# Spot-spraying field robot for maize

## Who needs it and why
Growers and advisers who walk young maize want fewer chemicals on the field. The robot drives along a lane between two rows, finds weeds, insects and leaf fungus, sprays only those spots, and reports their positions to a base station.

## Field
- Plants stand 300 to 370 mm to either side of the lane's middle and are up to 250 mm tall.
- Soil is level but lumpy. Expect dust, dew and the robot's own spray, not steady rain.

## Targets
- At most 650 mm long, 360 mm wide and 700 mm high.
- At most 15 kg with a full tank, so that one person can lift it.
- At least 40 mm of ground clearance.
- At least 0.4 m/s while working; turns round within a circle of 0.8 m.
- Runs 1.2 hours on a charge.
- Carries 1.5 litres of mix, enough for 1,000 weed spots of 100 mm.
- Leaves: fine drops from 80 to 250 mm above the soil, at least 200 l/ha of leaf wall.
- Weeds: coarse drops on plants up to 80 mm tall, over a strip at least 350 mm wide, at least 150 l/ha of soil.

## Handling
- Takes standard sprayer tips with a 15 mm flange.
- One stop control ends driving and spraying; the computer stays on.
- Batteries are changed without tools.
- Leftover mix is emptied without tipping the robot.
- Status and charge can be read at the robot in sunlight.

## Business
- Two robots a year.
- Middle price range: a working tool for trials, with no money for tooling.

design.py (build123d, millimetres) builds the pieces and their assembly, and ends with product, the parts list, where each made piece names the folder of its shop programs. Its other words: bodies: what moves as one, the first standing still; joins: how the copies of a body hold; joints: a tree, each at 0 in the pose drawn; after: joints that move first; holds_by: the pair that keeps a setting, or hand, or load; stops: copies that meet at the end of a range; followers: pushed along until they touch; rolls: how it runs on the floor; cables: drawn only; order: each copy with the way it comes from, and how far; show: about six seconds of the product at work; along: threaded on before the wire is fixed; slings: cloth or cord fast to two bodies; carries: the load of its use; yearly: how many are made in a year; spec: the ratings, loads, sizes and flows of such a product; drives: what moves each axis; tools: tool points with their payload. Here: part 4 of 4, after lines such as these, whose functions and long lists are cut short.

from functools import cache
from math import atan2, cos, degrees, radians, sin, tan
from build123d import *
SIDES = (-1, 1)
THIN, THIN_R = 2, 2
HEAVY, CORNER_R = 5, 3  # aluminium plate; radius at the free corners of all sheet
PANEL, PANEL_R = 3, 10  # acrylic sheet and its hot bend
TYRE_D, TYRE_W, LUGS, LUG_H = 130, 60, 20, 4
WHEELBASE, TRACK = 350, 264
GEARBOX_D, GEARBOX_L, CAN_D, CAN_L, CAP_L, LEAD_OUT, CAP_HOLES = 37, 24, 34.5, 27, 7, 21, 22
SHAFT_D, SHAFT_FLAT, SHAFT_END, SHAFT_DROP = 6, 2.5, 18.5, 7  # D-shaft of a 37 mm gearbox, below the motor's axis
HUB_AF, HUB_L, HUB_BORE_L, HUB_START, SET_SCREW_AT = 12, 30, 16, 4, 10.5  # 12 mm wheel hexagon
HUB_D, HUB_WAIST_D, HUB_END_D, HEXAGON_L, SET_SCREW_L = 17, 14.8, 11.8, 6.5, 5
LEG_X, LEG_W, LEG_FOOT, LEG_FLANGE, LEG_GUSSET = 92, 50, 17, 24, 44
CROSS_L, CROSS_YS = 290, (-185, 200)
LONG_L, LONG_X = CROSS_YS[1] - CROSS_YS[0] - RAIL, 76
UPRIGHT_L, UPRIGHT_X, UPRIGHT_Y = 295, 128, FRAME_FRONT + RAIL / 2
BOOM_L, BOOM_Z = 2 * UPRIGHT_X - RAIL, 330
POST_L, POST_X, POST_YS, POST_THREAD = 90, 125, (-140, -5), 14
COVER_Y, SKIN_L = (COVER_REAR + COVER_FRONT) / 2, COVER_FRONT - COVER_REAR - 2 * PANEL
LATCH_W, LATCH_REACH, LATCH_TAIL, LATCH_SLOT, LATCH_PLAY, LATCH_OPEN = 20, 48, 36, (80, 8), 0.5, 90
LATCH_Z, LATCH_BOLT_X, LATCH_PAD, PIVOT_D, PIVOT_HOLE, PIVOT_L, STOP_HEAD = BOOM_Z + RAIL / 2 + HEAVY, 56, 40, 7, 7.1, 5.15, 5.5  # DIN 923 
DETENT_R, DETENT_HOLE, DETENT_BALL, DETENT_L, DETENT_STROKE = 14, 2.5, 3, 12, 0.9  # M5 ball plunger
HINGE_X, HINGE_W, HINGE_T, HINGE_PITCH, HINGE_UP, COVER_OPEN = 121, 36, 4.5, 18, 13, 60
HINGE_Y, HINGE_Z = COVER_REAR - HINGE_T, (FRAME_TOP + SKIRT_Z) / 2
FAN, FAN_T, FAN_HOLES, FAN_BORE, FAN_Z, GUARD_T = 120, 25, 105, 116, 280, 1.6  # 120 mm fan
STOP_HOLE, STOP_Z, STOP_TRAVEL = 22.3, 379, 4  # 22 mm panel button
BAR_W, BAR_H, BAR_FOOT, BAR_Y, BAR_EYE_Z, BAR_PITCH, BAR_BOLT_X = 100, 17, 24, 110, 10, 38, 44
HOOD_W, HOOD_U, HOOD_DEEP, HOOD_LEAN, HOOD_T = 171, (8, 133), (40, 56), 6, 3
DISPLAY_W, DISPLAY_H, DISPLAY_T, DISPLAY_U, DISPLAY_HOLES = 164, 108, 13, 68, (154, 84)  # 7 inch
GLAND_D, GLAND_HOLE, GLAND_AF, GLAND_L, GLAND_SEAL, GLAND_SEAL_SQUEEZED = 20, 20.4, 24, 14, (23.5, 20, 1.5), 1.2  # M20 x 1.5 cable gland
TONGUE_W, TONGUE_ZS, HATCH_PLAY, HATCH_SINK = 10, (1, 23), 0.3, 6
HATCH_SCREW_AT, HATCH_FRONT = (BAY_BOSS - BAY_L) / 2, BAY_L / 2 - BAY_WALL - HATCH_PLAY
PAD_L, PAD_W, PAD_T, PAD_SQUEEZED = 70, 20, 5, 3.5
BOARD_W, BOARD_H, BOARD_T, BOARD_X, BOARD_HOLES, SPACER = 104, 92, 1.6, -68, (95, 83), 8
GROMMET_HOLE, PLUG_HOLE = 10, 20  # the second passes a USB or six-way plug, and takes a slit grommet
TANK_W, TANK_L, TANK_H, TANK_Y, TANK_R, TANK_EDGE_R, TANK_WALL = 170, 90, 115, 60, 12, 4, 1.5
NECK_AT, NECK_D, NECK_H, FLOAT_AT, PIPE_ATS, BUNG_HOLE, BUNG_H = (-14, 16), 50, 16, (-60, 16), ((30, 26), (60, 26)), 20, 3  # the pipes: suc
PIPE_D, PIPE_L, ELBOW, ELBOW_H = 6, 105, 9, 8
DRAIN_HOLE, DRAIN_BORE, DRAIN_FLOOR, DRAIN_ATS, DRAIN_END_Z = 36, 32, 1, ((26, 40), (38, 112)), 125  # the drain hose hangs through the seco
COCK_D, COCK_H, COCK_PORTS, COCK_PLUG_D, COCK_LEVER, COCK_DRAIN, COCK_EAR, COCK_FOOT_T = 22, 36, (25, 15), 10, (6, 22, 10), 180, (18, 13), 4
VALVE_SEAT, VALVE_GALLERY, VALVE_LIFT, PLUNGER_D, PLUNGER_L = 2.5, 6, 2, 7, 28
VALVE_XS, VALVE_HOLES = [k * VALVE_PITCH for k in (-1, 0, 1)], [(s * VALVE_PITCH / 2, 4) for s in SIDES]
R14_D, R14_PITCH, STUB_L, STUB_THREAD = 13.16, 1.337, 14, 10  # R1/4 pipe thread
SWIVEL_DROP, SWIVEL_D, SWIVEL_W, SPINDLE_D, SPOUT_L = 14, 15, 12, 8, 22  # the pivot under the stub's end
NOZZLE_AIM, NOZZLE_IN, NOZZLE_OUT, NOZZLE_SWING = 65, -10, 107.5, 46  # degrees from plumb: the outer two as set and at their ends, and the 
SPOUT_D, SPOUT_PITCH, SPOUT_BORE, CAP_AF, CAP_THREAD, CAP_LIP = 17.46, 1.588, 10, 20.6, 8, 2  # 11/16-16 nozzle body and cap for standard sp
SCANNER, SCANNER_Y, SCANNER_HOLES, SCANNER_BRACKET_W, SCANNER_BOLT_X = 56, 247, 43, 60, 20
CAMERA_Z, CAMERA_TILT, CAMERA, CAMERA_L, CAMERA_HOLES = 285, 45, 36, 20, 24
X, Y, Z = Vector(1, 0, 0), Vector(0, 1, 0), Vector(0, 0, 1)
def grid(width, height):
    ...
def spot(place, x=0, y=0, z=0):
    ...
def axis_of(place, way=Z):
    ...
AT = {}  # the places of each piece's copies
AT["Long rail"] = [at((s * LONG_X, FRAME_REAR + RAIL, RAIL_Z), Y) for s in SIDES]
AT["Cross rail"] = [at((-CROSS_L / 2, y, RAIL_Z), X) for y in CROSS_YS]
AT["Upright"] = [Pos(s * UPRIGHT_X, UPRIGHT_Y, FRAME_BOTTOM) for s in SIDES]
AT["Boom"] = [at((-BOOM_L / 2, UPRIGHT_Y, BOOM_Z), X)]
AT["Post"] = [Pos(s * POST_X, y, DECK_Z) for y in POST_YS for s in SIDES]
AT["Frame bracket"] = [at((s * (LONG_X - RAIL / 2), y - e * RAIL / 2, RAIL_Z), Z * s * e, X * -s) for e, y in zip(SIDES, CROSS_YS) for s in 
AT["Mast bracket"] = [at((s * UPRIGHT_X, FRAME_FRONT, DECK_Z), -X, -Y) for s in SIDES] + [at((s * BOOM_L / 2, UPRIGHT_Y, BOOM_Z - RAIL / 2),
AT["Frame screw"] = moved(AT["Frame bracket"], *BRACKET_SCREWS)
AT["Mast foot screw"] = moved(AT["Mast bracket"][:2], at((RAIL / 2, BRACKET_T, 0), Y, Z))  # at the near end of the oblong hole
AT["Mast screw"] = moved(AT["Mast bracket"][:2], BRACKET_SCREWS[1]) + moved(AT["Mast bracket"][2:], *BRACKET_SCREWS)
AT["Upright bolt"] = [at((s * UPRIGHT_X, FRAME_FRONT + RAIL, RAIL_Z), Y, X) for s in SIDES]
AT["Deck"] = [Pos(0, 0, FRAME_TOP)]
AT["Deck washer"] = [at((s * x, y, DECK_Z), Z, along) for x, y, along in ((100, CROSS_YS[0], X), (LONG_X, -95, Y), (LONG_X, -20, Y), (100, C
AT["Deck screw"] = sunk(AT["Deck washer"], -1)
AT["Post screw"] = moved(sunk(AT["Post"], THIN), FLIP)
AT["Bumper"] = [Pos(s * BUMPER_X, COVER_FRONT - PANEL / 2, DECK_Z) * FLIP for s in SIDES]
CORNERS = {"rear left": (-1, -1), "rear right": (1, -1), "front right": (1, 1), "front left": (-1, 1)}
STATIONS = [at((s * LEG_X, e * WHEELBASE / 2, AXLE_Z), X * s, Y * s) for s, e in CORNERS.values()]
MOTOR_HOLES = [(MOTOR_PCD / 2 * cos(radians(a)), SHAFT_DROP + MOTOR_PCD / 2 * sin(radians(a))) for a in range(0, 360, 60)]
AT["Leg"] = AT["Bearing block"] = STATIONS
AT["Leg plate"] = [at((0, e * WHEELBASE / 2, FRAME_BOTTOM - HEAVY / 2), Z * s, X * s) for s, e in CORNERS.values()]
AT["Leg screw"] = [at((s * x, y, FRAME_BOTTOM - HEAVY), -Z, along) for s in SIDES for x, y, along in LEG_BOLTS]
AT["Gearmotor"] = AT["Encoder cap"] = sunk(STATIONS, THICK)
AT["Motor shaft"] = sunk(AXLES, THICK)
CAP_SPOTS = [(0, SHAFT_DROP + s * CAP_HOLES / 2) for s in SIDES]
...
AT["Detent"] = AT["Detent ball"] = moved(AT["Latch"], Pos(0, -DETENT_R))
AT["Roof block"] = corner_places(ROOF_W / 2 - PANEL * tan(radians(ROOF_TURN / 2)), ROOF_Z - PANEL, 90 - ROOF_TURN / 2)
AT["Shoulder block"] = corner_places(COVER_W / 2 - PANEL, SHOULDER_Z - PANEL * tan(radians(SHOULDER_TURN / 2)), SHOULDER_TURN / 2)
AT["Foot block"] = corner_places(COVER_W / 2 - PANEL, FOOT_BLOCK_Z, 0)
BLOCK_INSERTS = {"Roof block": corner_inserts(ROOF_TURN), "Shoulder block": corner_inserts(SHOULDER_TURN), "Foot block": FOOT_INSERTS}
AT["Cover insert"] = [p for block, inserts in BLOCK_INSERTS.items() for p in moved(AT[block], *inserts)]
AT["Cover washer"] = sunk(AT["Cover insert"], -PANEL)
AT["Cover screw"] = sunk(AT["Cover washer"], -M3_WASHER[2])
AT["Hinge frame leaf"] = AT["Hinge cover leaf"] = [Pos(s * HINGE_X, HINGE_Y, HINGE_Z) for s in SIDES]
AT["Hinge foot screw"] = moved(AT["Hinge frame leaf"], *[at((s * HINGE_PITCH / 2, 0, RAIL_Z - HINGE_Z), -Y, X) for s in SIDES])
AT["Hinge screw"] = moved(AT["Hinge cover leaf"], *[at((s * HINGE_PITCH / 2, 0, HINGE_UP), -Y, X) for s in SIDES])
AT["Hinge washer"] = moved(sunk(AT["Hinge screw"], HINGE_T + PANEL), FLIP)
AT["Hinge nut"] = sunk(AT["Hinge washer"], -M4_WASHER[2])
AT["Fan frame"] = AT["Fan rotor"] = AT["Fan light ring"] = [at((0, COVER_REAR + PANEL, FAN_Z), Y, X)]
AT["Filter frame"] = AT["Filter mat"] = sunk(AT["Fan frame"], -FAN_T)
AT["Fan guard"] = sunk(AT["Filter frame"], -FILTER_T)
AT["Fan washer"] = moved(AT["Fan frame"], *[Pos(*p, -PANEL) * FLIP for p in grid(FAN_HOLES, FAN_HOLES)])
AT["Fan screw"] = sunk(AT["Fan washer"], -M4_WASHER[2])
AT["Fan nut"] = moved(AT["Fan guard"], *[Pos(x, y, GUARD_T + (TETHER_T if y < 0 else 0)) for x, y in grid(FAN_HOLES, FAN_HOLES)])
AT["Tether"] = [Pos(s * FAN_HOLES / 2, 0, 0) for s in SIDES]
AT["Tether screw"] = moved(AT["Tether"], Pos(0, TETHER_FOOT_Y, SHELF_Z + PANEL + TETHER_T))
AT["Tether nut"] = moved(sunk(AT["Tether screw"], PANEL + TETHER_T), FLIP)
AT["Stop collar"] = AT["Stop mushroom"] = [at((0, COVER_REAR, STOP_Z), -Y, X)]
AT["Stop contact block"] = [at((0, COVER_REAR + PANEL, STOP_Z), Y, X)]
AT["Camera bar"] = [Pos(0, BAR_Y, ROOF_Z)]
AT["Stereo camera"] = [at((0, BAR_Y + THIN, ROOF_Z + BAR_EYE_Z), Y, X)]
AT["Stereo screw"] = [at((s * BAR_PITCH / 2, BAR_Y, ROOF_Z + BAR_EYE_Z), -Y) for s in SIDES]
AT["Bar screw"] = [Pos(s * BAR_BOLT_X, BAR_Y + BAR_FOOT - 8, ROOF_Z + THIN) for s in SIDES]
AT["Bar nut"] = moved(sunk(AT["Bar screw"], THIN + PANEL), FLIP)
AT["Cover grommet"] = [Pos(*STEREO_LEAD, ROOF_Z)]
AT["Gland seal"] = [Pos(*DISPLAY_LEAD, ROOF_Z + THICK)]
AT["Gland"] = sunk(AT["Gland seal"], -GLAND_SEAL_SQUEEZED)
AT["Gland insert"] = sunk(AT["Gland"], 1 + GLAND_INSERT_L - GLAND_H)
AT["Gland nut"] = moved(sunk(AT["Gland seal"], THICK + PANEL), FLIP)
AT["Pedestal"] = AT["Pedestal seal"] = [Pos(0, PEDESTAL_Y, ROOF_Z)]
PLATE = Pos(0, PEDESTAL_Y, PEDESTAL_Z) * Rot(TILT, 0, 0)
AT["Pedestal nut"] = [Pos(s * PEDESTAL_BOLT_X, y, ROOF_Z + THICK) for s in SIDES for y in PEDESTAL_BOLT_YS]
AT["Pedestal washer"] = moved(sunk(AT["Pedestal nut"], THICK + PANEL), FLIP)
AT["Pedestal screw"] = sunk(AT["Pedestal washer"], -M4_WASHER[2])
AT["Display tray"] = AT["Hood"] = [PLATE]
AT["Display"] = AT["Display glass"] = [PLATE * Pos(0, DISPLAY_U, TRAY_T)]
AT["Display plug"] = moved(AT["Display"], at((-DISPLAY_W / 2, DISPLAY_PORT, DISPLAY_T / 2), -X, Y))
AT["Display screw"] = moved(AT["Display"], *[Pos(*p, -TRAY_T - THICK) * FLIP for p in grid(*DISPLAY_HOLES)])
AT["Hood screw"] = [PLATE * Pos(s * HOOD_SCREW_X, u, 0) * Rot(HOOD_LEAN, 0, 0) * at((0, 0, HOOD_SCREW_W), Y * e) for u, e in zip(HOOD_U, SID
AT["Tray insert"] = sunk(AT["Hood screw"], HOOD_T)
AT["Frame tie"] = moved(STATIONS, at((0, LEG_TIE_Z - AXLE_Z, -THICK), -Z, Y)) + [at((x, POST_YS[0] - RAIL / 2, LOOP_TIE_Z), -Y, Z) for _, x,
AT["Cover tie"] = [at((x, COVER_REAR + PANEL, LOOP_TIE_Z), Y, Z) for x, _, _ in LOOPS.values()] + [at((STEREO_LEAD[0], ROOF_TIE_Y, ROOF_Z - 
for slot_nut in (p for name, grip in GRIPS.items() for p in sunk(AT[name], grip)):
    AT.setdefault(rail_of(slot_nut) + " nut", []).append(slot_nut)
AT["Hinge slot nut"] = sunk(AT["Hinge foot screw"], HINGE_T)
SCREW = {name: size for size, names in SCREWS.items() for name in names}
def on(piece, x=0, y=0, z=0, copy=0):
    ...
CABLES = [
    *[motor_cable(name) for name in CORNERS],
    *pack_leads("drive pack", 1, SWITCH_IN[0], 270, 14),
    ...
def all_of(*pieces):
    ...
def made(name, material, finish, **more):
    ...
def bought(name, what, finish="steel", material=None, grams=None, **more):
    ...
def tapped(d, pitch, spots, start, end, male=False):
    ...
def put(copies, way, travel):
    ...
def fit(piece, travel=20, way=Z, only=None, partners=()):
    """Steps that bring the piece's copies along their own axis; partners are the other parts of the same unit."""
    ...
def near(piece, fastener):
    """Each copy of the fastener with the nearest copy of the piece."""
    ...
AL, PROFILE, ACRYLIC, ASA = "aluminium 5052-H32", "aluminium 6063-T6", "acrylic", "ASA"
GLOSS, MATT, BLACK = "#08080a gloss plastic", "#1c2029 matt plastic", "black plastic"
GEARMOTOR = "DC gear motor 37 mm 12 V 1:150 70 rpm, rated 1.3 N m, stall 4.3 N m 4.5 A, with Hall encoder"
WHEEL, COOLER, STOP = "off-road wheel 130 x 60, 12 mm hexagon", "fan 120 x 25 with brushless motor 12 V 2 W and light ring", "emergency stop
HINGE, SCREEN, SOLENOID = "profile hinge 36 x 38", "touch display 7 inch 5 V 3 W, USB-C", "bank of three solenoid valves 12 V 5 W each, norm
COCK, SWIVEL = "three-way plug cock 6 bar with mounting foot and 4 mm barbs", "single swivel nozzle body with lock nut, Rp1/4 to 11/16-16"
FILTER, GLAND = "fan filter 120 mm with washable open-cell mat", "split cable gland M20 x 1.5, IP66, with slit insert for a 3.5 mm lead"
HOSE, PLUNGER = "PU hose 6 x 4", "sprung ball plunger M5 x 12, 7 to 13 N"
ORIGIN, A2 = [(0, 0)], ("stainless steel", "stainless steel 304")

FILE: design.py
PIECES = {k: v for piece in [
    *[made(name, PROFILE, "aluminium") for name in ("Long rail", "Cross rail", "Upright", "Boom")],
    made("Post", PROFILE, "aluminium", threads=tapped(5, 0.8, ORIGIN, 0, POST_THREAD) + tapped(5, 0.8, ORIGIN, POST_L, POST_L - POST_THREAD)),
    *[made(name, AL, "aluminium") for name in ("Deck", "Tank strap", "Spray bracket", "Scanner bracket", "Lamp bracket", "Latch")],
    made("Latch base", AL, "aluminium", threads=tapped(5, 0.8, [(0, 0), (0, -DETENT_R)], HEAVY, 0) + tapped(3, 0.5, [((LATCH_W + STOP_HEAD) / 2,) * 2], HEAVY, 0)),
    *[made(name, AL, "#5a524e paint") for name in ("Leg", "Leg plate")], made("Pedestal", AL, "#1c2029 matt paint"), made("Camera bar", AL, "black paint"),
    made("Bearing block", "aluminium 6061-T6", "aluminium"),
    made("Hub", "brass C360", "brass", threads=tapped(4, 0.7, ORIGIN, HUB_L, HUB_BORE_L + 1) + [{"male": False, "d": 4, "pitch": 0.7, "from": [0, HUB_WAIST_D / 2, SET_SCREW_AT], "to": [0, SHAFT_FLAT, SET_SCREW_AT]}]),
    *[made(name, ACRYLIC, GLOSS) for name in ("Rear panel", "Front panel", "Side panel", "Roof", "Roof rib")],
    made("Hatch", ACRYLIC, GLOSS, threads=tapped(3, 0.5, [(HATCH_SCREW_AT, 0)], PANEL, 0)),
    *[made(name, ACRYLIC, "clear") for name in ("Shelf", "Splash wall")],
    *[made(name, ASA, BLACK) for name in ("Roof block", "Shoulder block", "Foot block", "Battery box", "Left battery box", "Lamp shield", "Camera clamp")],
    *[made(name, "PETG", BLACK) for name in ("Display tray", "Tank cradle")],
    made("Hood", "PA12", MATT), made("Grille", ASA, "#a3182b plastic"), made("Ranger mount", ASA, "#85868c plastic"),
    made("Control board", "FR4", "green plastic"),
    bought("Gearmotor", GEARMOTOR, "zinc steel", "steel", 185, threads=tapped(3, 0.5, MOTOR_HOLES, 0, -6) + tapped(2.5, 0.45, CAP_SPOTS, -GEARBOX_L - CAN_L, 6 - GEARBOX_L - CAN_L)),
    bought("Encoder cap", GEARMOTOR, BLACK, "ABS", 10), bought("Motor shaft", GEARMOTOR, "steel", "steel", 6),
    *[bought(f"{name} {ring} ring", what) for name, what in (("Bearing", "BEARING 6801"), ("Wheel bearing", "BEARING 6802")) for ring in ("outer", "inner")],
    bought("Tyre", WHEEL, "#26272b rubber", "rubber", 135), bought("Tyre foam", WHEEL, "grey foam", "foam", 10), bought("Rim", WHEEL, "#1660c0 plastic", "PA6", 38),
    bought("Fan frame", COOLER, BLACK, "PBT-GF30", 95), bought("Fan rotor", COOLER, "#3c3f48 plastic", "PC", 35), bought("Fan light ring", COOLER, "#2fb5ac plastic", "PC", 8),
    bought("Tether", "webbing strap 12 mm with two eyelets", "black fabric", "fabric", flexible=True),
    bought("Filter frame", FILTER, BLACK, "PP", 10), bought("Filter mat", FILTER, "black foam", "foam", 1),
    bought("Fan guard", "wire finger guard 120 mm", "blackened steel", "steel", 30),
    bought("Stop collar", STOP, "chrome", "zinc", 25, threads=tapped(22, 1, ORIGIN, -1, -16, True)), bought("Stop mushroom", STOP, "#c01c30 plastic", "PC", 8),
    bought("Stop contact block", "contact block 1 NC 10 A with ring nut, for 22 mm stop button", BLACK, "PA6", 25, threads=tapped(22, 1, ORIGIN, 0, 15)),
    bought("Hinge frame leaf", HINGE, "black paint", "zinc", 18), bought("Hinge cover leaf", HINGE, "black paint", "zinc", 16),
    bought("Display", SCREEN, BLACK, "ABS", 230, threads=tapped(3, 0.5, grid(*DISPLAY_HOLES), 0, 7)), bought("Display glass", SCREEN, "#b9c6d6 gloss plastic", "glass", 45),
    bought("Display plug", "USB-C plug of the display lead", BLACK, "PVC", 5), bought("USB plug", "USB-A plug of a lead", BLACK, "PVC", 5),
    *[bought(name, f"MS polymer glazing sealant for acrylic, black, laid as the {name.lower()}", "black rubber", "rubber") for name in ("Roof seal", "End seal", "Pedestal seal")],
    bought("Gland", GLAND, BLACK, "PA6", 9, threads=tapped(GLAND_D, 1.5, ORIGIN, 0, -GLAND_L, True)), bought("Gland seal", "flat sealing ring M20, EPDM", "black rubber", "rubber EPDM", 0.3),
    bought("Gland insert", GLAND, "black rubber", "rubber EPDM", 1),
    bought("Gland nut", "lock nut M20 x 1.5 for cable glands", BLACK, "PA6", 1.5, threads=tapped(GLAND_D, 1.5, ORIGIN, 0, 5)),
    bought("Stereo camera", "USB stereo camera 5 V 1 W", BLACK, "ABS", 35, threads=tapped(3, 0.5, [(s * BAR_PITCH / 2, 0) for s in SIDES], 0, 6)),
    bought("Row camera", "USB camera 36 x 36, 5 V 1 W", BLACK, "ABS", 45, threads=tapped(3, 0.5, [(s * CAMERA_HOLES / 2, 0) for s in SIDES], 0, 6)),
    bought("Scanner", "planar laser scanner 12 m, USB 5 V 1.2 W", BLACK, "PC", 110, threads=tapped(3, 0.5, grid(SCANNER_HOLES, SCANNER_HOLES), 0, 6)),
    bought("Ranger", "time-of-flight range sensor 5 V 0.3 W", "#3a3c48 plastic", "ABS", 5),
    bought("UV lamp", "UV LED lamp module 365 nm 12 V 9 W", "aluminium", "aluminium", 45),
    bought("Battery", "lithium polymer battery 4S 14.8 V 5 Ah with 40 A protection circuit and thermistor, XT60 lead", "#24407a plastic", "PVC", 490),
    *[bought(name, f"self-adhesive foam pad {PAD_L} x {PAD_W} x {PAD_T}", "black foam", "foam", 1) for name in ("Battery pad", "Pack pad", "Tank pad")],
    bought("Pack socket", "XT60 panel socket with its terminals potted in a rear sheath, 30 A", "yellow plastic", "PA6", 6), bought("Pack plug", "XT60 plug of the pack's lead, 30 A", "yellow plastic", "PA6", 4),
    bought("Computer", "AI computer module on 100 x 80 carrier with heat sink and M.2 Wi-Fi card, 5 V 16.5 W", "#23262a plastic", "FR4", 140),
    bought("Antenna", "self-adhesive Wi-Fi antenna 42 x 12, 2.4 GHz 2 dBi, with 150 mm coaxial lead and MHF4 plug", BLACK, "FR4", 1),
    bought("Motor driver", "dual motor driver module 6-34 V 2 x 7.5 A with encoder inputs, logic-level enable input and settable current limit", "#1d4f9c plastic", "FR4", 35),
    bought("Inertial unit", "inertial sensor module 9-axis, 5 V 0.1 W, I2C", "#5b2a86 plastic", "FR4", 4),
    bought("12 V converter", "DC-DC converter 9-20 V to 12 V 8 A", "aluminium", "aluminium", 95), bought("5 V converter", "DC-DC converter 9-20 V to 5 V 5 A", "aluminium", "aluminium", 70),
    bought("Fuse block", "blade fuse block, 3 ways, two feeds, with minus bar, 32 V 40 A", BLACK, "PA6", 60), bought("Fuse", "ATO blade fuse 32 V (15, 5 and 10 A)", "yellow plastic", "PA6", 2),
    bought("Fuse holder", "single blade fuse holder with mounting tab, 32 V 20 A", BLACK, "PA6", 10), bought("Sense fuse", "ATO blade fuse 32 V 1 A", BLACK, "PA6", 2),
    bought("Stop relay", "power relay 12 V coil, 40 A contact, 120 A on making", BLACK, "PA6", 35),
    bought("Main switch", "toggle switch, two poles, 30 A", BLACK, "bakelite", 35, threads=tapped(12, 0.75, ORIGIN, 0, -11, True)),
    bought("Switch nut", "panel nut M12 x 0.75", "steel", "steel", 3, threads=tapped(12, 0.75, ORIGIN, 0, 3)),
    bought("Tank", f"plain rectangular HDPE can 1.5 l with {NECK_D} mm screw neck", "#e9e6da plastic", "HDPE", 125, threads=tapped(NECK_D, 3, [NECK_AT], TANK_H + NECK_H, TANK_H + 2, True)),
    bought("Tank cap", f"vented screw cap {NECK_D} mm", "red plastic", "PP", 14, threads=tapped(NECK_D, 3, ORIGIN, 0, -12)),
    bought("Float switch", "float level sensor, 6 mm stem, reed contact", "white plastic", "PP", 12),
    *[bought(name, f"sealing bung {PIPE_D} x {BUNG_HOLE}, EPDM", "black rubber", "rubber EPDM", 3) for name in ("Float bung", "Pipe bung")],
    bought("Dip pipe", f"dip pipe {PIPE_D} x 4 with elbow and 4 mm barb, cut to {PIPE_L}", "white plastic", "PP", 3), bought("Strainer", f"foot strainer 100 mesh for {PIPE_D} mm pipe", "grey plastic", "PP", 2),
    bought("Cock", COCK, "grey plastic", "PP", 18), bought("Cock plug", COCK, "red plastic", "acetal (POM)", 5),
    bought("Pump", "diaphragm pump 12 V 20 W, 1.2 l/min at 3 bar, self-priming", BLACK, "PP", 270), bought("Pump foot", "rubber mount 10 x 5 with steel spacer sleeve", "black rubber", "rubber", 0.5),
    bought("Regulator", "bypass pressure regulator 1 to 5 bar, 2 l/min, set to 3 bar, 4 mm barbs", "grey plastic", "acetal (POM)", 25),
    bought("Valve", SOLENOID, BLACK, "acetal (POM)", 200, threads=tapped(R14_D, R14_PITCH, [(x, 0) for x in VALVE_XS], -2, -STUB_L, True) + tapped(3, 0.5, VALVE_HOLES, 0, 7)),
    bought("Valve plunger", SOLENOID, "stainless steel", "stainless steel 430", 8),
    bought("Nozzle body", SWIVEL, BLACK, "PA6", 7, threads=tapped(R14_D, R14_PITCH, ORIGIN, SWIVEL_DROP + STUB_THREAD, SWIVEL_DROP)),
    bought("Nozzle swivel", SWIVEL, BLACK, "PA6", 4, threads=tapped(SPOUT_D, SPOUT_PITCH, ORIGIN, -SPOUT_L / 2, -SPOUT_L, True)),
    # As set, each fine fan wets a row 335 mm to the side from 25 to 280 mm high, and the coarse fan a lane 550 mm wide.
    bought("Fine nozzle", "flat fan tip 40-0050 with 15 mm flange, 0.20 l/min at 3 bar", "#8a5fb0 plastic", "acetal (POM)", 1.5),
    bought("Coarse nozzle", "air-induction flat fan tip 90-0067 with 15 mm flange, 0.27 l/min at 3 bar", "#6b7030 plastic", "acetal (POM)", 3),
    bought("Nozzle cap", "tip retaining cap 11/16-16", BLACK, "PA6", 3, threads=tapped(SPOUT_D, SPOUT_PITCH, ORIGIN, 0, -CAP_THREAD - 1)),
    *[bought(name, f"{HOSE}, {name.lower()}", "#58a6e0 plastic", "TPU", flexible=True) for name in (*HOSES, *LINKS)],
    bought("Nozzle gasket", "flat gasket 9 x 13 x 2, FKM", "black rubber", "rubber FKM", 0.4),
    bought("Hose clip", "ear clip 6 mm, stainless", "stainless steel", "stainless steel 304", 0.6),
    *[bought(name, "cast corner bracket 20 x 20 x 17", "aluminium", "aluminium A380", 7) for name in ("Frame bracket", "Mast bracket")],
    bought("Grommet", f"rubber grommet 6.4 x {GROMMET_HOLE} x {THIN}", "black rubber", "rubber", 0.5),
    *[bought(name, f"slit rubber grommet {bore} x {PLUG_HOLE} x {wall}", "black rubber", "rubber", 2) for name, bore, wall in (("Slit grommet", 4.5, THIN), ("Cover grommet", 3, PANEL))],
    bought("Drain grommet", f"open rubber grommet {DRAIN_BORE} x {DRAIN_HOLE} x {THIN + DRAIN_FLOOR}, EPDM", "black rubber", "rubber EPDM", 2),
    *[bought(name, "cable tie on a self-adhesive mount", BLACK, "PA6", 0.5) for name in ("Frame tie", "Cover tie")],
    bought("Latch screw", "shoulder screw DIN 923 M5 x 5", "stainless steel", "stainless steel 303", 4, threads=tapped(5, 0.8, ORIGIN, -PIVOT_L, -PIVOT_L - 7, True)),
    bought("Detent", PLUNGER, "stainless steel", "stainless steel 303", 1.2, threads=tapped(5, 0.8, ORIGIN, -0.2, -0.2 - DETENT_L, True)), bought("Detent ball", PLUNGER, "stainless steel", "stainless steel 420", 0.1),
    bought("Hatch screw", "captive knurled thumb screw M3 x 14", "blackened steel", "steel", 5, threads=tapped(3, 0.5, ORIGIN, -PANEL - HATCH_SINK, -PANEL - HATCH_SINK - 5, True)),
    bought("Bumper", "FOOT 10x3", "black rubber"),
    bought("Board spacer", "hexagon spacer M3 x 8, male-female", "brass", "brass C360", 1.5, threads=tapped(3, 0.5, ORIGIN, SPACER, 2) + tapped(3, 0.5, ORIGIN, 0, -6, True)),
    bought("Clinch standoff", "STANDOFF M3x8", *A2),
    *[bought(name, "CLINCH M4", *A2) for name in ("Deck nut", "Pedestal nut")],
    *[bought(name, "INSERT M3x5", "brass") for name in ("Cover insert", "Box insert", "Tray insert")],
    *[bought(rail + " nut", "slot nut M5 for slot 6", "zinc steel", "steel", 2, threads=tapped(5, 0.8, ORIGIN, -0.6, -5.2)) for rail in ("Long rail", "Cross rail", "Upright", "Boom", "Post")],
    bought("Hinge slot nut", "slot nut M4 for slot 6", "zinc steel", "steel", 2, threads=tapped(4, 0.7, ORIGIN, -0.6, -5.2)),
    bought("Spacer nut", "ISO4032 M3", *A2), *[bought(name, "ISO10511 M3", *A2) for name in ("Lamp nut", "Bar nut", "Socket nut")],
    *[bought(name, "ISO10511 M4", *A2) for name in ("Fan nut", "Tether nut", "Hinge nut")],
    *[bought(name, "ISO7089 M5", *A2) for name in ("Deck washer", "Box washer")],
    *[bought(name, "ISO7089 M4", *A2) for name in ("Wheel washer", "Hinge washer", "Pedestal washer")],
    bought("Spray bracket washer", "thick washer DIN 7349 5.3 x 15 x 2", *A2, 2.4),
    bought("Cover washer", "NYLON M3", BLACK), bought("Fan washer", "NYLON M4", BLACK),
    *[bought(name, "nylon washer 5.3 x 15 x 2", "white plastic", "PA6", 0.4) for name in ("Shelf washer", "Wall washer")],
    # Screws on acrylic are drawn up to 0.15 (M3), 0.3 (M4) and 1 N m (M5), which keeps it under 10 MPa beneath their washers.
    # They, the set, wheel, motor, pump, latch and slot-nut screws, the detent and the spacer nuts carry a dry locking patch, which these names leave out
    bought("Set screw", f"ISO4026 M4x{SET_SCREW_L}"),
    *[bought(name, f"{standard} M{d}x{length}", "blackened steel" if name in ("Cover screw", "Fan screw") else A2[0], A2[1]) for name, (standard, d, length) in SCREW.items()],
] for k, v in piece.items()}

WHEEL_PIECES = ("Motor shaft", "Bearing inner ring", "Wheel bearing inner ring", "Hub", "Set screw", "Rim", "Tyre", "Tyre foam", "Wheel washer", "Wheel screw")
COVER_PIECES = ("Rear panel", "Front panel", "Side panel", "Roof", *BLOCK_INSERTS, "Cover insert", "Cover screw", "Hinge cover leaf", "Hinge screw", "Hinge washer", "Hinge nut",
                "Fan frame", "Fan light ring", "Fan guard", "Fan screw", "Fan nut", "Stop collar", "Stop contact block", "Camera bar", "Stereo camera", "Stereo screw", "Bar screw", "Bar nut",
                "Pedestal", "Pedestal nut", "Pedestal washer", "Pedestal screw", "Display tray", "Tray insert", "Display", "Display glass", "Display plug", "Display screw", "Hood", "Hood screw",
                "Roof rib", "Roof seal", "Cover grommet", "Cover tie", "Cover washer", "Fan washer", "End seal", "Pedestal seal", "Gland", "Gland insert", "Gland seal", "Gland nut", "Filter frame", "Filter mat")
WHEELS = [name + " wheel" for name in CORNERS]
VALVES, TIPS = ("fine valve", "coarse valve", "right fine valve"), ("Fine nozzle-1", "Coarse nozzle-1", "Fine nozzle-2")
NOZZLES = {"left nozzle": [NOZZLE_AIM - NOZZLE_OUT, NOZZLE_AIM - NOZZLE_IN], "middle nozzle": [-NOZZLE_SWING, NOZZLE_SWING], "right nozzle": [NOZZLE_IN - NOZZLE_AIM, NOZZLE_OUT - NOZZLE_AIM]}
NOZZLE_STOPS = ("Nozzle body-1", "Nozzle cap-2"), ("Nozzle swivel-1", "Nozzle swivel-3"), ("Nozzle cap-2", "Nozzle body-3")
BLOCKS = all_of(*BLOCK_INSERTS)
INSERT_SEATS = [copy for piece, inserts in BLOCK_INSERTS.items() for copy in all_of(piece) for _ in inserts]
WELDED = list(zip(all_of("Leg"), all_of("Leg plate")))
TIED_TO = all_of("Leg") + ["Post-2"] * 2 + ["Post-1"] * 2 + ["Rear panel-1"] * 4 + ["Roof-1"]
BOXES = all_of("Left battery box", "Battery box")
HOSE_FITTINGS = (("Dip pipe-1", "Pump-1"), ("Cock-1", "Valve-1"), ("Regulator-1", "Dip pipe-2"), ("Cock-1",), ("Pump-1", "Regulator-1"), ("Regulator-1", "Cock-1"))
HOSE_ENDS_ON = [(hose, fitting) for hose, ends in zip(all_of(*HOSES, *LINKS), HOSE_FITTINGS) for fitting in ends]


def group(name, *steps):
    return {"group": name, "steps": list(steps)}


def rear(k, place):
    return place.position.Y < COVER_Y


def front(k, place):
    return not rear(k, place)


def lengthwise(place):
    return abs(axis_of(place).Y) > 0.9


def copy(number):
    return lambda k, place: k == number


def link(name):
    """A short hose goes onto its first barb, and takes both its clips."""
    first = len(LONG_ENDS) + 2 * LINKS.index(name)
    return [*fit(name), *fit("Hose clip", 30, only=copy(first)), *fit("Hose clip", 10, -Z, only=copy(first + 1))]


def cover_screws(only):
    return [*fit("Cover washer", 10, only=only), *fit("Cover screw", only=only)]


ORDER = [
    # Frame
    {"put": all_of("Long rail")}, put(all_of("Long rail nut"), Y, LONG_L),
    put(["Cross rail-1"], -Y, 30), put(["Cross rail-2"], Y, 30), put(all_of("Cross rail nut", "Hinge slot nut"), X, CROSS_L),
    *fit("Frame bracket", 30), *fit("Frame screw", 30),
    # Legs, motors and wheels
    *[group(leg, {"put": [plate]}, put([leg], -Z, 10), *fit("Frame tie", LEG_GUSSET, only=copy(k))) for k, (leg, plate) in enumerate(WELDED)], *[put(["@" + leg], -Z, 30) for leg, _ in WELDED], *fit("Leg screw"),
    *[step for k, motor in enumerate(all_of("Gearmotor")) for step in (
        group(motor, *fit("Gearmotor", only=copy(k), partners=("Encoder cap", "Motor shaft")), *fit("Encoder screw", only=lambda i, p: i // 2 == k)), put(["@" + motor], -axis_of(STATIONS[k]), 25))],
    *fit("Bearing block", 25), *fit("Motor screw", 35),
    *[step for k, hub in enumerate(all_of("Hub")) for step in (
        group(hub, {"put": [hub]}, *fit("Wheel bearing outer ring", 25, -Z, copy(k), ("Wheel bearing inner ring",)), *fit("Bearing outer ring", 10, -Z, copy(k), ("Bearing inner ring",))),
        put(["@" + hub], axis_of(STATIONS[k]), 25))],
    *fit("Set screw", 15),
    *fit("Rim", 60, partners=("Tyre", "Tyre foam")), *fit("Wheel washer", 35), *fit("Wheel screw", 45),
    # Battery bays
    put(BOXES, -Z, 20), *fit("Box insert"), *fit("Pack socket", 50), *fit("Socket screw", 50), *fit("Socket nut", 10),
    *[{"put": all_of(name)[2 * k:2 * k + 2], "path": [[0, 0, -20], [s * 40, 0, 0]]} for name in ("Box washer", "Box screw") for k, s in enumerate(SIDES)],
    # Deck and electronics
    group("deck", {"put": ["Deck-1"]}, *fit("Deck nut"), *fit("Clinch standoff", way=-Z), *fit("Grommet"), *fit("Slit grommet"), *fit("Post"), *fit("Post screw"), *fit("Frame tie", 40, only=lambda k, p: k > 3),
          *fit("Bumper", way=-Z), *fit("Main switch", 35), *fit("Switch nut", 35)),
    put(["@deck"], Z, 50), *fit("Deck washer"), *fit("Deck screw"),
    *[step for name in ("Motor driver", "Inertial unit", "Module screw", "12 V converter", "5 V converter", "Fuse block", "Fuse", "Stop relay", "Fuse holder", "Sense fuse", "Ear screw") for step in fit(name)],
    put(all_of("Post nut"), Z, POST_L), put(["Splash wall-1"], Y, 20), *fit("Wall washer"), *fit("Wall screw"),
    group("shelf", {"put": ["Shelf-1"]}, *[step for name in ("Board spacer", "Spacer nut", "Control board", "Computer", "Board screw", "Tether screw", "Tether nut") for step in fit(name)]),
    put(["@shelf"], Z, 70), *fit("Shelf washer"), *fit("Shelf screw"), *fit("USB plug", 12), *fit("Antenna", 10),
    # Tank and pump
    *fit("Tank cradle"), *fit("Drain grommet"), *fit("Tank", 45), group("float", {"put": ["Float switch-1"]}, *fit("Float bung")), put(["@float"], Z, 110), *fit("Tank cap"),
    group("suction pipe", {"put": ["Dip pipe-1"]}, *fit("Pipe bung", PIPE_L + 5, -Z, copy(0)), *fit("Strainer", 10, -Z)), put(["@suction pipe"], Z, 125),
    group("return pipe", {"put": ["Dip pipe-2"]}, *fit("Pipe bung", PIPE_L + 5, -Z, copy(1))), put(["@return pipe"], Z, 125),
    group("strap", {"put": ["Tank strap-1"]}, *fit("Tank pad", 10)), put(["@strap"], Z, 130), *fit("Strap screw"),
    group("pump", {"put": ["Pump-1"]}, *link("Regulator hose"), *fit("Regulator", way=X), *link("Cock hose"), *fit("Cock", way=X, partners=("Cock plug",))),
    *fit("Pump foot"), put(["@pump"], Z, 30), *fit("Pump screw", 30), *fit("Regulator screw"), *fit("Cock screw"),
    # Uprights, boom and what they carry
    put(all_of("Upright"), Y, 20), *fit("Upright bolt", 30), put(all_of("Upright nut"), Z, UPRIGHT_L),
    group("boom", {"put": ["Boom-1"]}, put(all_of("Boom nut"), X, BOOM_L)), put(["@boom"], Y, 30),
    put(all_of("Mast bracket")[:2], Z, 30), put(all_of("Mast bracket")[2:], Y, 30), *fit("Mast foot screw", 30), *fit("Mast screw", 30),
    group("lamp", {"put": ["Lamp bracket-1"]}, *[step for name in ("Lamp shield", "Shield screw", "UV lamp", "Lamp screw", "Lamp nut") for step in fit(name, 10 if name == "Lamp nut" else 25)]),
    put(["@lamp"], Y, 30), *fit("Lamp bracket screw"),
    *[step for k in (0, 1) for step in (group(f"camera {k + 1}", {"put": [f"Camera clamp-{k + 1}"]}, *fit("Row camera", only=copy(k)), *fit("Camera screw", 10, only=lambda i, p: i // 2 == k)), put([f"@camera {k + 1}"], Y, 40))],
    *fit("Clamp screw", 50),
    group("spray head", {"put": ["Spray bracket-1"]}, put(all_of("Valve", "Valve plunger"), Z, 20), *fit("Valve screw"),
          *[step for k in (0, 2, 1) for step in fit("Nozzle body", 15, -Z, copy(k), ("Nozzle swivel",))],
          *[step for name in ("Nozzle gasket", "Fine nozzle", "Coarse nozzle", "Nozzle cap") for step in fit(name, 35, -Z)]),
    put(["@spray head"], Y, 30), *fit("Spray bracket washer"), *fit("Spray bracket screw"),
    group("scanner", {"put": ["Scanner bracket-1"]}, *fit("Scanner"), *fit("Scanner screw")), {"put": ["@scanner"], "path": [[0, 0, 5], [0, 90, 0]]}, *fit("Scanner bracket screw"),
    # The long hoses are bent into place and pushed onto their barbs, with their open clips already on them
    *[{"put": [hose], "in_place": "threaded"} for hose in all_of(*HOSES)], {"put": all_of("Hose clip")[:len(LONG_ENDS)], "in_place": "threaded"},
    put(["Ranger mount-1"], -Y, 20), *fit("Ranger screw"), *fit("Ranger"),
    # Cover, built aside
    *[group(name, {"put": [name]}, *fit("Cover insert", 8, only=lambda k, p: INSERT_SEATS[k] == name)) for name in BLOCKS],
    group("display head", {"put": ["Pedestal-1"]}, *fit("Pedestal nut", 10), *fit("Display tray"), *fit("Tray insert"), *fit("Display", partners=("Display glass",)), *fit("Display screw", 22),
          put(["Hood-1"], axis_of(PLATE * Rot(HOOD_LEAN, 0, 0)), 35), *fit("Hood screw"), *fit("Display plug")),
    group("roof", {"put": ["Roof-1"]}, put(all_of("Roof rib"), -Z, 10), *fit("Cover tie", 10, only=copy(4)), put(["@display head"], Z, 20), *fit("Pedestal washer"), *fit("Pedestal screw"), *fit("Cover grommet"),
          *fit("Gland seal", 10), *fit("Gland", partners=("Gland insert",)), *fit("Gland nut"), *fit("Camera bar"), *fit("Bar screw"), *fit("Bar nut"), *fit("Stereo camera", 30), *fit("Stereo screw")),
    group("cover", {"put": ["Rear panel-1"]}, *fit("Fan frame", partners=("Fan rotor", "Fan light ring")), *fit("Filter frame", partners=("Filter mat",)), *fit("Fan guard"), *fit("Fan washer"), *fit("Fan screw", 45), *fit("Fan nut"),
          *fit("Stop collar", partners=("Stop mushroom",)), *fit("Stop contact block"), *fit("Cover tie", 10, only=lambda k, p: k < 4),
          *fit("Hinge cover leaf", way=-Y, partners=("Hinge frame leaf",)), *fit("Hinge screw"), *fit("Hinge washer"), *fit("Hinge nut"),
          *[put(["@" + name], Y, 20) for name in BLOCKS if name[-1] in "12"], *cover_screws(lambda k, p: rear(k, p) and lengthwise(p)),
          *fit("Side panel", way=X), put(["@roof"], Z, 20), *cover_screws(lambda k, p: rear(k, p) and not lengthwise(p)),
          *[put(["@" + name], Y, 30) for name in BLOCKS if name[-1] in "34"], *fit("Front panel"), *cover_screws(front),
          *[{"put": all_of(name), "in_place": "poured"} for name in ("Roof seal", "End seal", "Pedestal seal")]),
    put(["@cover"], Z, 300), *fit("Hinge foot screw"),
    group("latch base", {"put": ["Latch base-1"]}, *fit("Detent", 15, -Z, partners=("Detent ball",)), *fit("Latch stop")), put(["@latch base"], Z, 20), *fit("Latch base screw"),
    {"put": ["Latch-1"], "path": [[0, 0, 1], [0, 18, 0], [0, 0, 25]]}, *fit("Latch screw"),
    {"put": all_of("Tether"), "in_place": "tied"},  # with the cover open, their eyelets go under the upper fan nuts and the tether screws
    # Packs
    *[step for k, pack in enumerate(all_of("Battery")) for step in (group(pack, {"put": [pack]}, *fit("Pack pad", only=copy(k))), put(["@" + pack], X * SIDES[k], 60))], *fit("Pack plug", 50),
    *[step for k, hatch in enumerate(all_of("Hatch")) for step in (group(hatch, {"put": [hatch]}, *fit("Battery pad", only=lambda i, p: i // 2 == k), put([f"Grille-{k + 1}"], X * SIDES[k], 5)),
                                                                   {"put": ["@" + hatch], "path": [[0, -3, 0], [SIDES[k] * 15, 0, 0]]})],
    *fit("Hatch screw", 15),
]

product = {
    "name": "Spot-spraying field robot",
    "yearly": 2,
    "pieces": PIECES,
    "bodies": {"frame": [], "cover": all_of(*COVER_PIECES), "fan": ["Fan rotor-1"], "stop button": ["Stop mushroom-1"], "latch": ["Latch-1"], "detent": ["Detent ball-1"], "cock": ["Cock plug-1"],
               **{wheel: [f"{piece}-{k + 1}" for piece in WHEEL_PIECES] for k, wheel in enumerate(WHEELS)},
               **{valve: [f"Valve plunger-{k + 1}"] for k, valve in enumerate(VALVES)},
               **{nozzle: [TIPS[k], *(f"Nozzle {part}-{k + 1}" for part in ("swivel", "gasket", "cap"))] for k, nozzle in enumerate(NOZZLES)}},
    "joins": [
        *[[leg, plate, "weld"] for leg, plate in WELDED],  # TIG fillets
        *[[a, b, "press"] for a, b in near("Hub", "Bearing inner ring") + near("Hub", "Wheel bearing inner ring")],
        *[[a, b, "press"] for a, b in near("Deck", "Deck nut") + near("Deck", "Clinch standoff") + near("Pedestal", "Pedestal nut")],
        *[[a, b, "glue"] for a, b in near("Bearing block", "Bearing outer ring") + near("Bearing block", "Wheel bearing outer ring")],  # retaining compound, which sets with the hub on its shaft
        *[[a, b, "press"] for a, b in list(zip(all_of("Box insert"), BOXES)) + near("Display tray", "Tray insert") + list(zip(all_of("Cover insert"), INSERT_SEATS))],  # knurled, and melted in
        *[[a, b, "press"] for a, b in near("Fuse block", "Fuse") + near("Fuse holder", "Sense fuse") + near("Pack socket", "Pack plug") + near("Display", "Display plug") + near("Computer", "USB plug")],  # held by their sprung contacts
        *[[a, b, "press"] for a, b in near("Tank", "Float bung") + near("Float bung", "Float switch") + near("Tank", "Pipe bung") + near("Pipe bung", "Dip pipe") + near("Dip pipe", "Strainer")],
        ["Ranger-1", "Ranger mount-1", "glue"],
        *[[a, b, "glue"] for a, b in near("Roof", "Roof rib") + near("Hatch", "Grille")],  # solvent cement
        *[[a, b, "glue"] for a, b in near("Roof", "Roof seal") + near("Side panel", "Roof seal") + near("Roof", "Pedestal seal") + near("Pedestal", "Pedestal seal")],  # the sealant cures onto both
        *[[seal, sheet, "glue"] for seal, end in zip(all_of("End seal"), all_of("Rear panel", "Front panel")) for sheet in (end, *all_of("Roof", "Side panel"))],
        *[[a, b, "glue"] for a, b in near("Deck", "Bumper") + near("Hatch", "Battery pad") + near("Battery", "Pack pad") + near("Tank strap", "Tank pad") + near("Splash wall", "Antenna") + list(zip(all_of("Frame tie", "Cover tie"), TIED_TO))],  # self-adhesive
        *[[hose, fitting, "press"] for hose, fitting in HOSE_ENDS_ON],
        *[[clip, hose, "crimp"] for clip, (hose, _) in zip(all_of("Hose clip"), HOSE_ENDS_ON)],
    ],

    "joints": [
        *[{"name": wheel, "type": "hinge", "on": "frame", "moves": wheel, "at": list(place.position), "axis": [-1, 0, 0]} for wheel, place in zip(WHEELS, AT["Tyre"])],
        {"name": "cover", "type": "hinge", "on": "frame", "moves": "cover", "at": [HINGE_X, HINGE_Y, HINGE_Z], "axis": [1, 0, 0], "range": [0, COVER_OPEN], "after": {"latch": LATCH_OPEN}, "holds_by": "hand"},
        {"name": "latch", "type": "hinge", "on": "frame", "moves": "latch", "at": list(on("Latch")), "axis": [0, 0, 1], "range": [0, LATCH_OPEN], "holds_by": ["Detent ball-1", "Latch-1"]},
        {"name": "detent", "type": "slide", "on": "frame", "moves": "detent", "at": list(on("Detent")), "axis": [0, 0, -1], "range": [0, DETENT_STROKE]},
        {"name": "cock", "type": "hinge", "on": "frame", "moves": "cock", "at": list(on("Cock", z=COCK_PORTS[0])), "axis": [0, 0, 1], "range": [0, COCK_DRAIN], "holds_by": ["Cock-1", "Cock plug-1"]},
        {"name": "fan", "type": "hinge", "on": "cover", "moves": "fan", "at": list(on("Fan rotor", z=FAN_T / 2)), "axis": [0, -1, 0]},  # blows inward, through the filter
        {"name": "stop button", "type": "slide", "on": "cover", "moves": "stop button", "at": list(on("Stop mushroom")), "axis": [0, 1, 0], "range": [0, STOP_TRAVEL], "holds_by": ["Stop collar-1", "Stop mushroom-1"]},
        *[{"name": valve, "type": "slide", "on": "frame", "moves": valve, "at": list(spot(place, z=PLUNGER_L / 2)), "axis": list(axis_of(place)), "range": [0, VALVE_LIFT]} for valve, place in zip(VALVES, AT["Valve plunger"])],
        *[{"name": nozzle, "type": "hinge", "on": "frame", "moves": nozzle, "at": list(on("Nozzle body", copy=k)), "axis": [0, -1, 0], "range": swing, "holds_by": [f"Nozzle body-{k + 1}", f"Nozzle swivel-{k + 1}"]}
          for k, (nozzle, swing) in enumerate(NOZZLES.items())],
    ],
    "stops": [
        {"joint": "cover", "at": 0, "between": ["Front panel-1", "Bumper-1"]},
        *[{"joint": "latch", "at": end, "between": ["Latch-1", "Latch stop-1"]} for end in (0, LATCH_OPEN)],
        *[{"joint": "cock", "at": end, "between": ["Cock plug-1", "Cock-1"]} for end in (0, COCK_DRAIN)],
        *[{"joint": "stop button", "at": end, "between": ["Stop mushroom-1", "Stop collar-1"]} for end in (0, STOP_TRAVEL)],
        *[{"joint": valve, "at": end, "between": [f"Valve plunger-{k + 1}", "Valve-1"]} for k, valve in enumerate(VALVES) for end in (0, VALVE_LIFT)],
        *[{"joint": nozzle, "at": end, "between": [f"Nozzle cap-{k + 1}", other]} for k, (nozzle, swing) in enumerate(NOZZLES.items()) for end, other in zip(swing, NOZZLE_STOPS[k])],
    ],
    "followers": [{"joint": "detent", "between": ["Detent ball-1", "Latch-1"], "toward": -1}],
    "slings": [[tether, "frame", "cover"] for tether in all_of("Tether")],
    "drives": [
        *[{"joint": wheel, "by": [f"Gearmotor-{k + 1}", f"Motor shaft-{k + 1}"], "rated": 1.3, "peak": 3, "speed": 420, "brake": False} for k, wheel in enumerate(WHEELS)],  # peak at the current limit, speed without load
        {"joint": "fan", "by": ["Fan frame-1", "Fan rotor-1"], "rated": 0.006, "peak": 0.012, "speed": 7200},
        *[{"joint": valve, "by": ["Valve-1", f"Valve plunger-{k + 1}"], "rated": 4, "peak": 6, "speed": 100} for k, valve in enumerate(VALVES)],
    ],
    "rolls": {"along": [0, 1, 0], "wheels": [[wheel, f"Tyre-{k + 1}"] for k, wheel in enumerate(WHEELS)]},
    "tools": [{"on": "Tank-1", "at": list(on("Tank", z=TANK_H / 2)), "payload_kg": 1.5}],
    "carries": [{"on": ["Tank-1"], "newtons": 15}],
    "cables": CABLES,
    "order": ORDER,
    "show": [
        {"move": {"roll": 300, "fan": 1080}, "seconds": 1.3},
        {"move": {"coarse valve": VALVE_LIFT, "fan": 1440}, "light": True, "seconds": 0.4},
        {"move": {"coarse valve": 0, "roll": 600, "fan": 2520}, "seconds": 1.3},
        {"move": {"fine valve": VALVE_LIFT, "right fine valve": VALVE_LIFT, "fan": 2880}, "seconds": 0.4},
        {"move": {"fine valve": 0, "right fine valve": 0, "stop button": STOP_TRAVEL, "latch": LATCH_OPEN}, "light": False, "seconds": 0.4},
        {"move": {"cover": COVER_OPEN, "left nozzle": 35, "right nozzle": -35}, "seconds": 1.2},
        {"move": {"cover": 0, "left nozzle": 0, "right nozzle": 0}, "seconds": 1},
        {"move": {"latch": 0, "stop button": 0}, "seconds": 0.3},
    ],
    "spec": {
        "grams": 10000,
        "size": [TRACK + TYRE_W, None, 612],
        "volts": 14.8, "watts": 85, "run_hours": 1.2,
        "flows": [*[{"of": "water", "bar": 3, "in": list(on("Dip pipe", z=2 - PIPE_L)), "out": list(spot(seat, z=-4)), "open": {valve: VALVE_LIFT}, "shut": {valve: 0}, "bore": 2} for valve, seat in zip(VALVES, TIP_SEATS)],
                  {"of": "water", "bar": 3, "in": list(on("Dip pipe", z=2 - PIPE_L)), "out": list(HOSES["Drain hose"][-1] + Z * 2), "open": {"cock": COCK_DRAIN}, "shut": {"cock": 0}, "bore": 2}],
    },
}
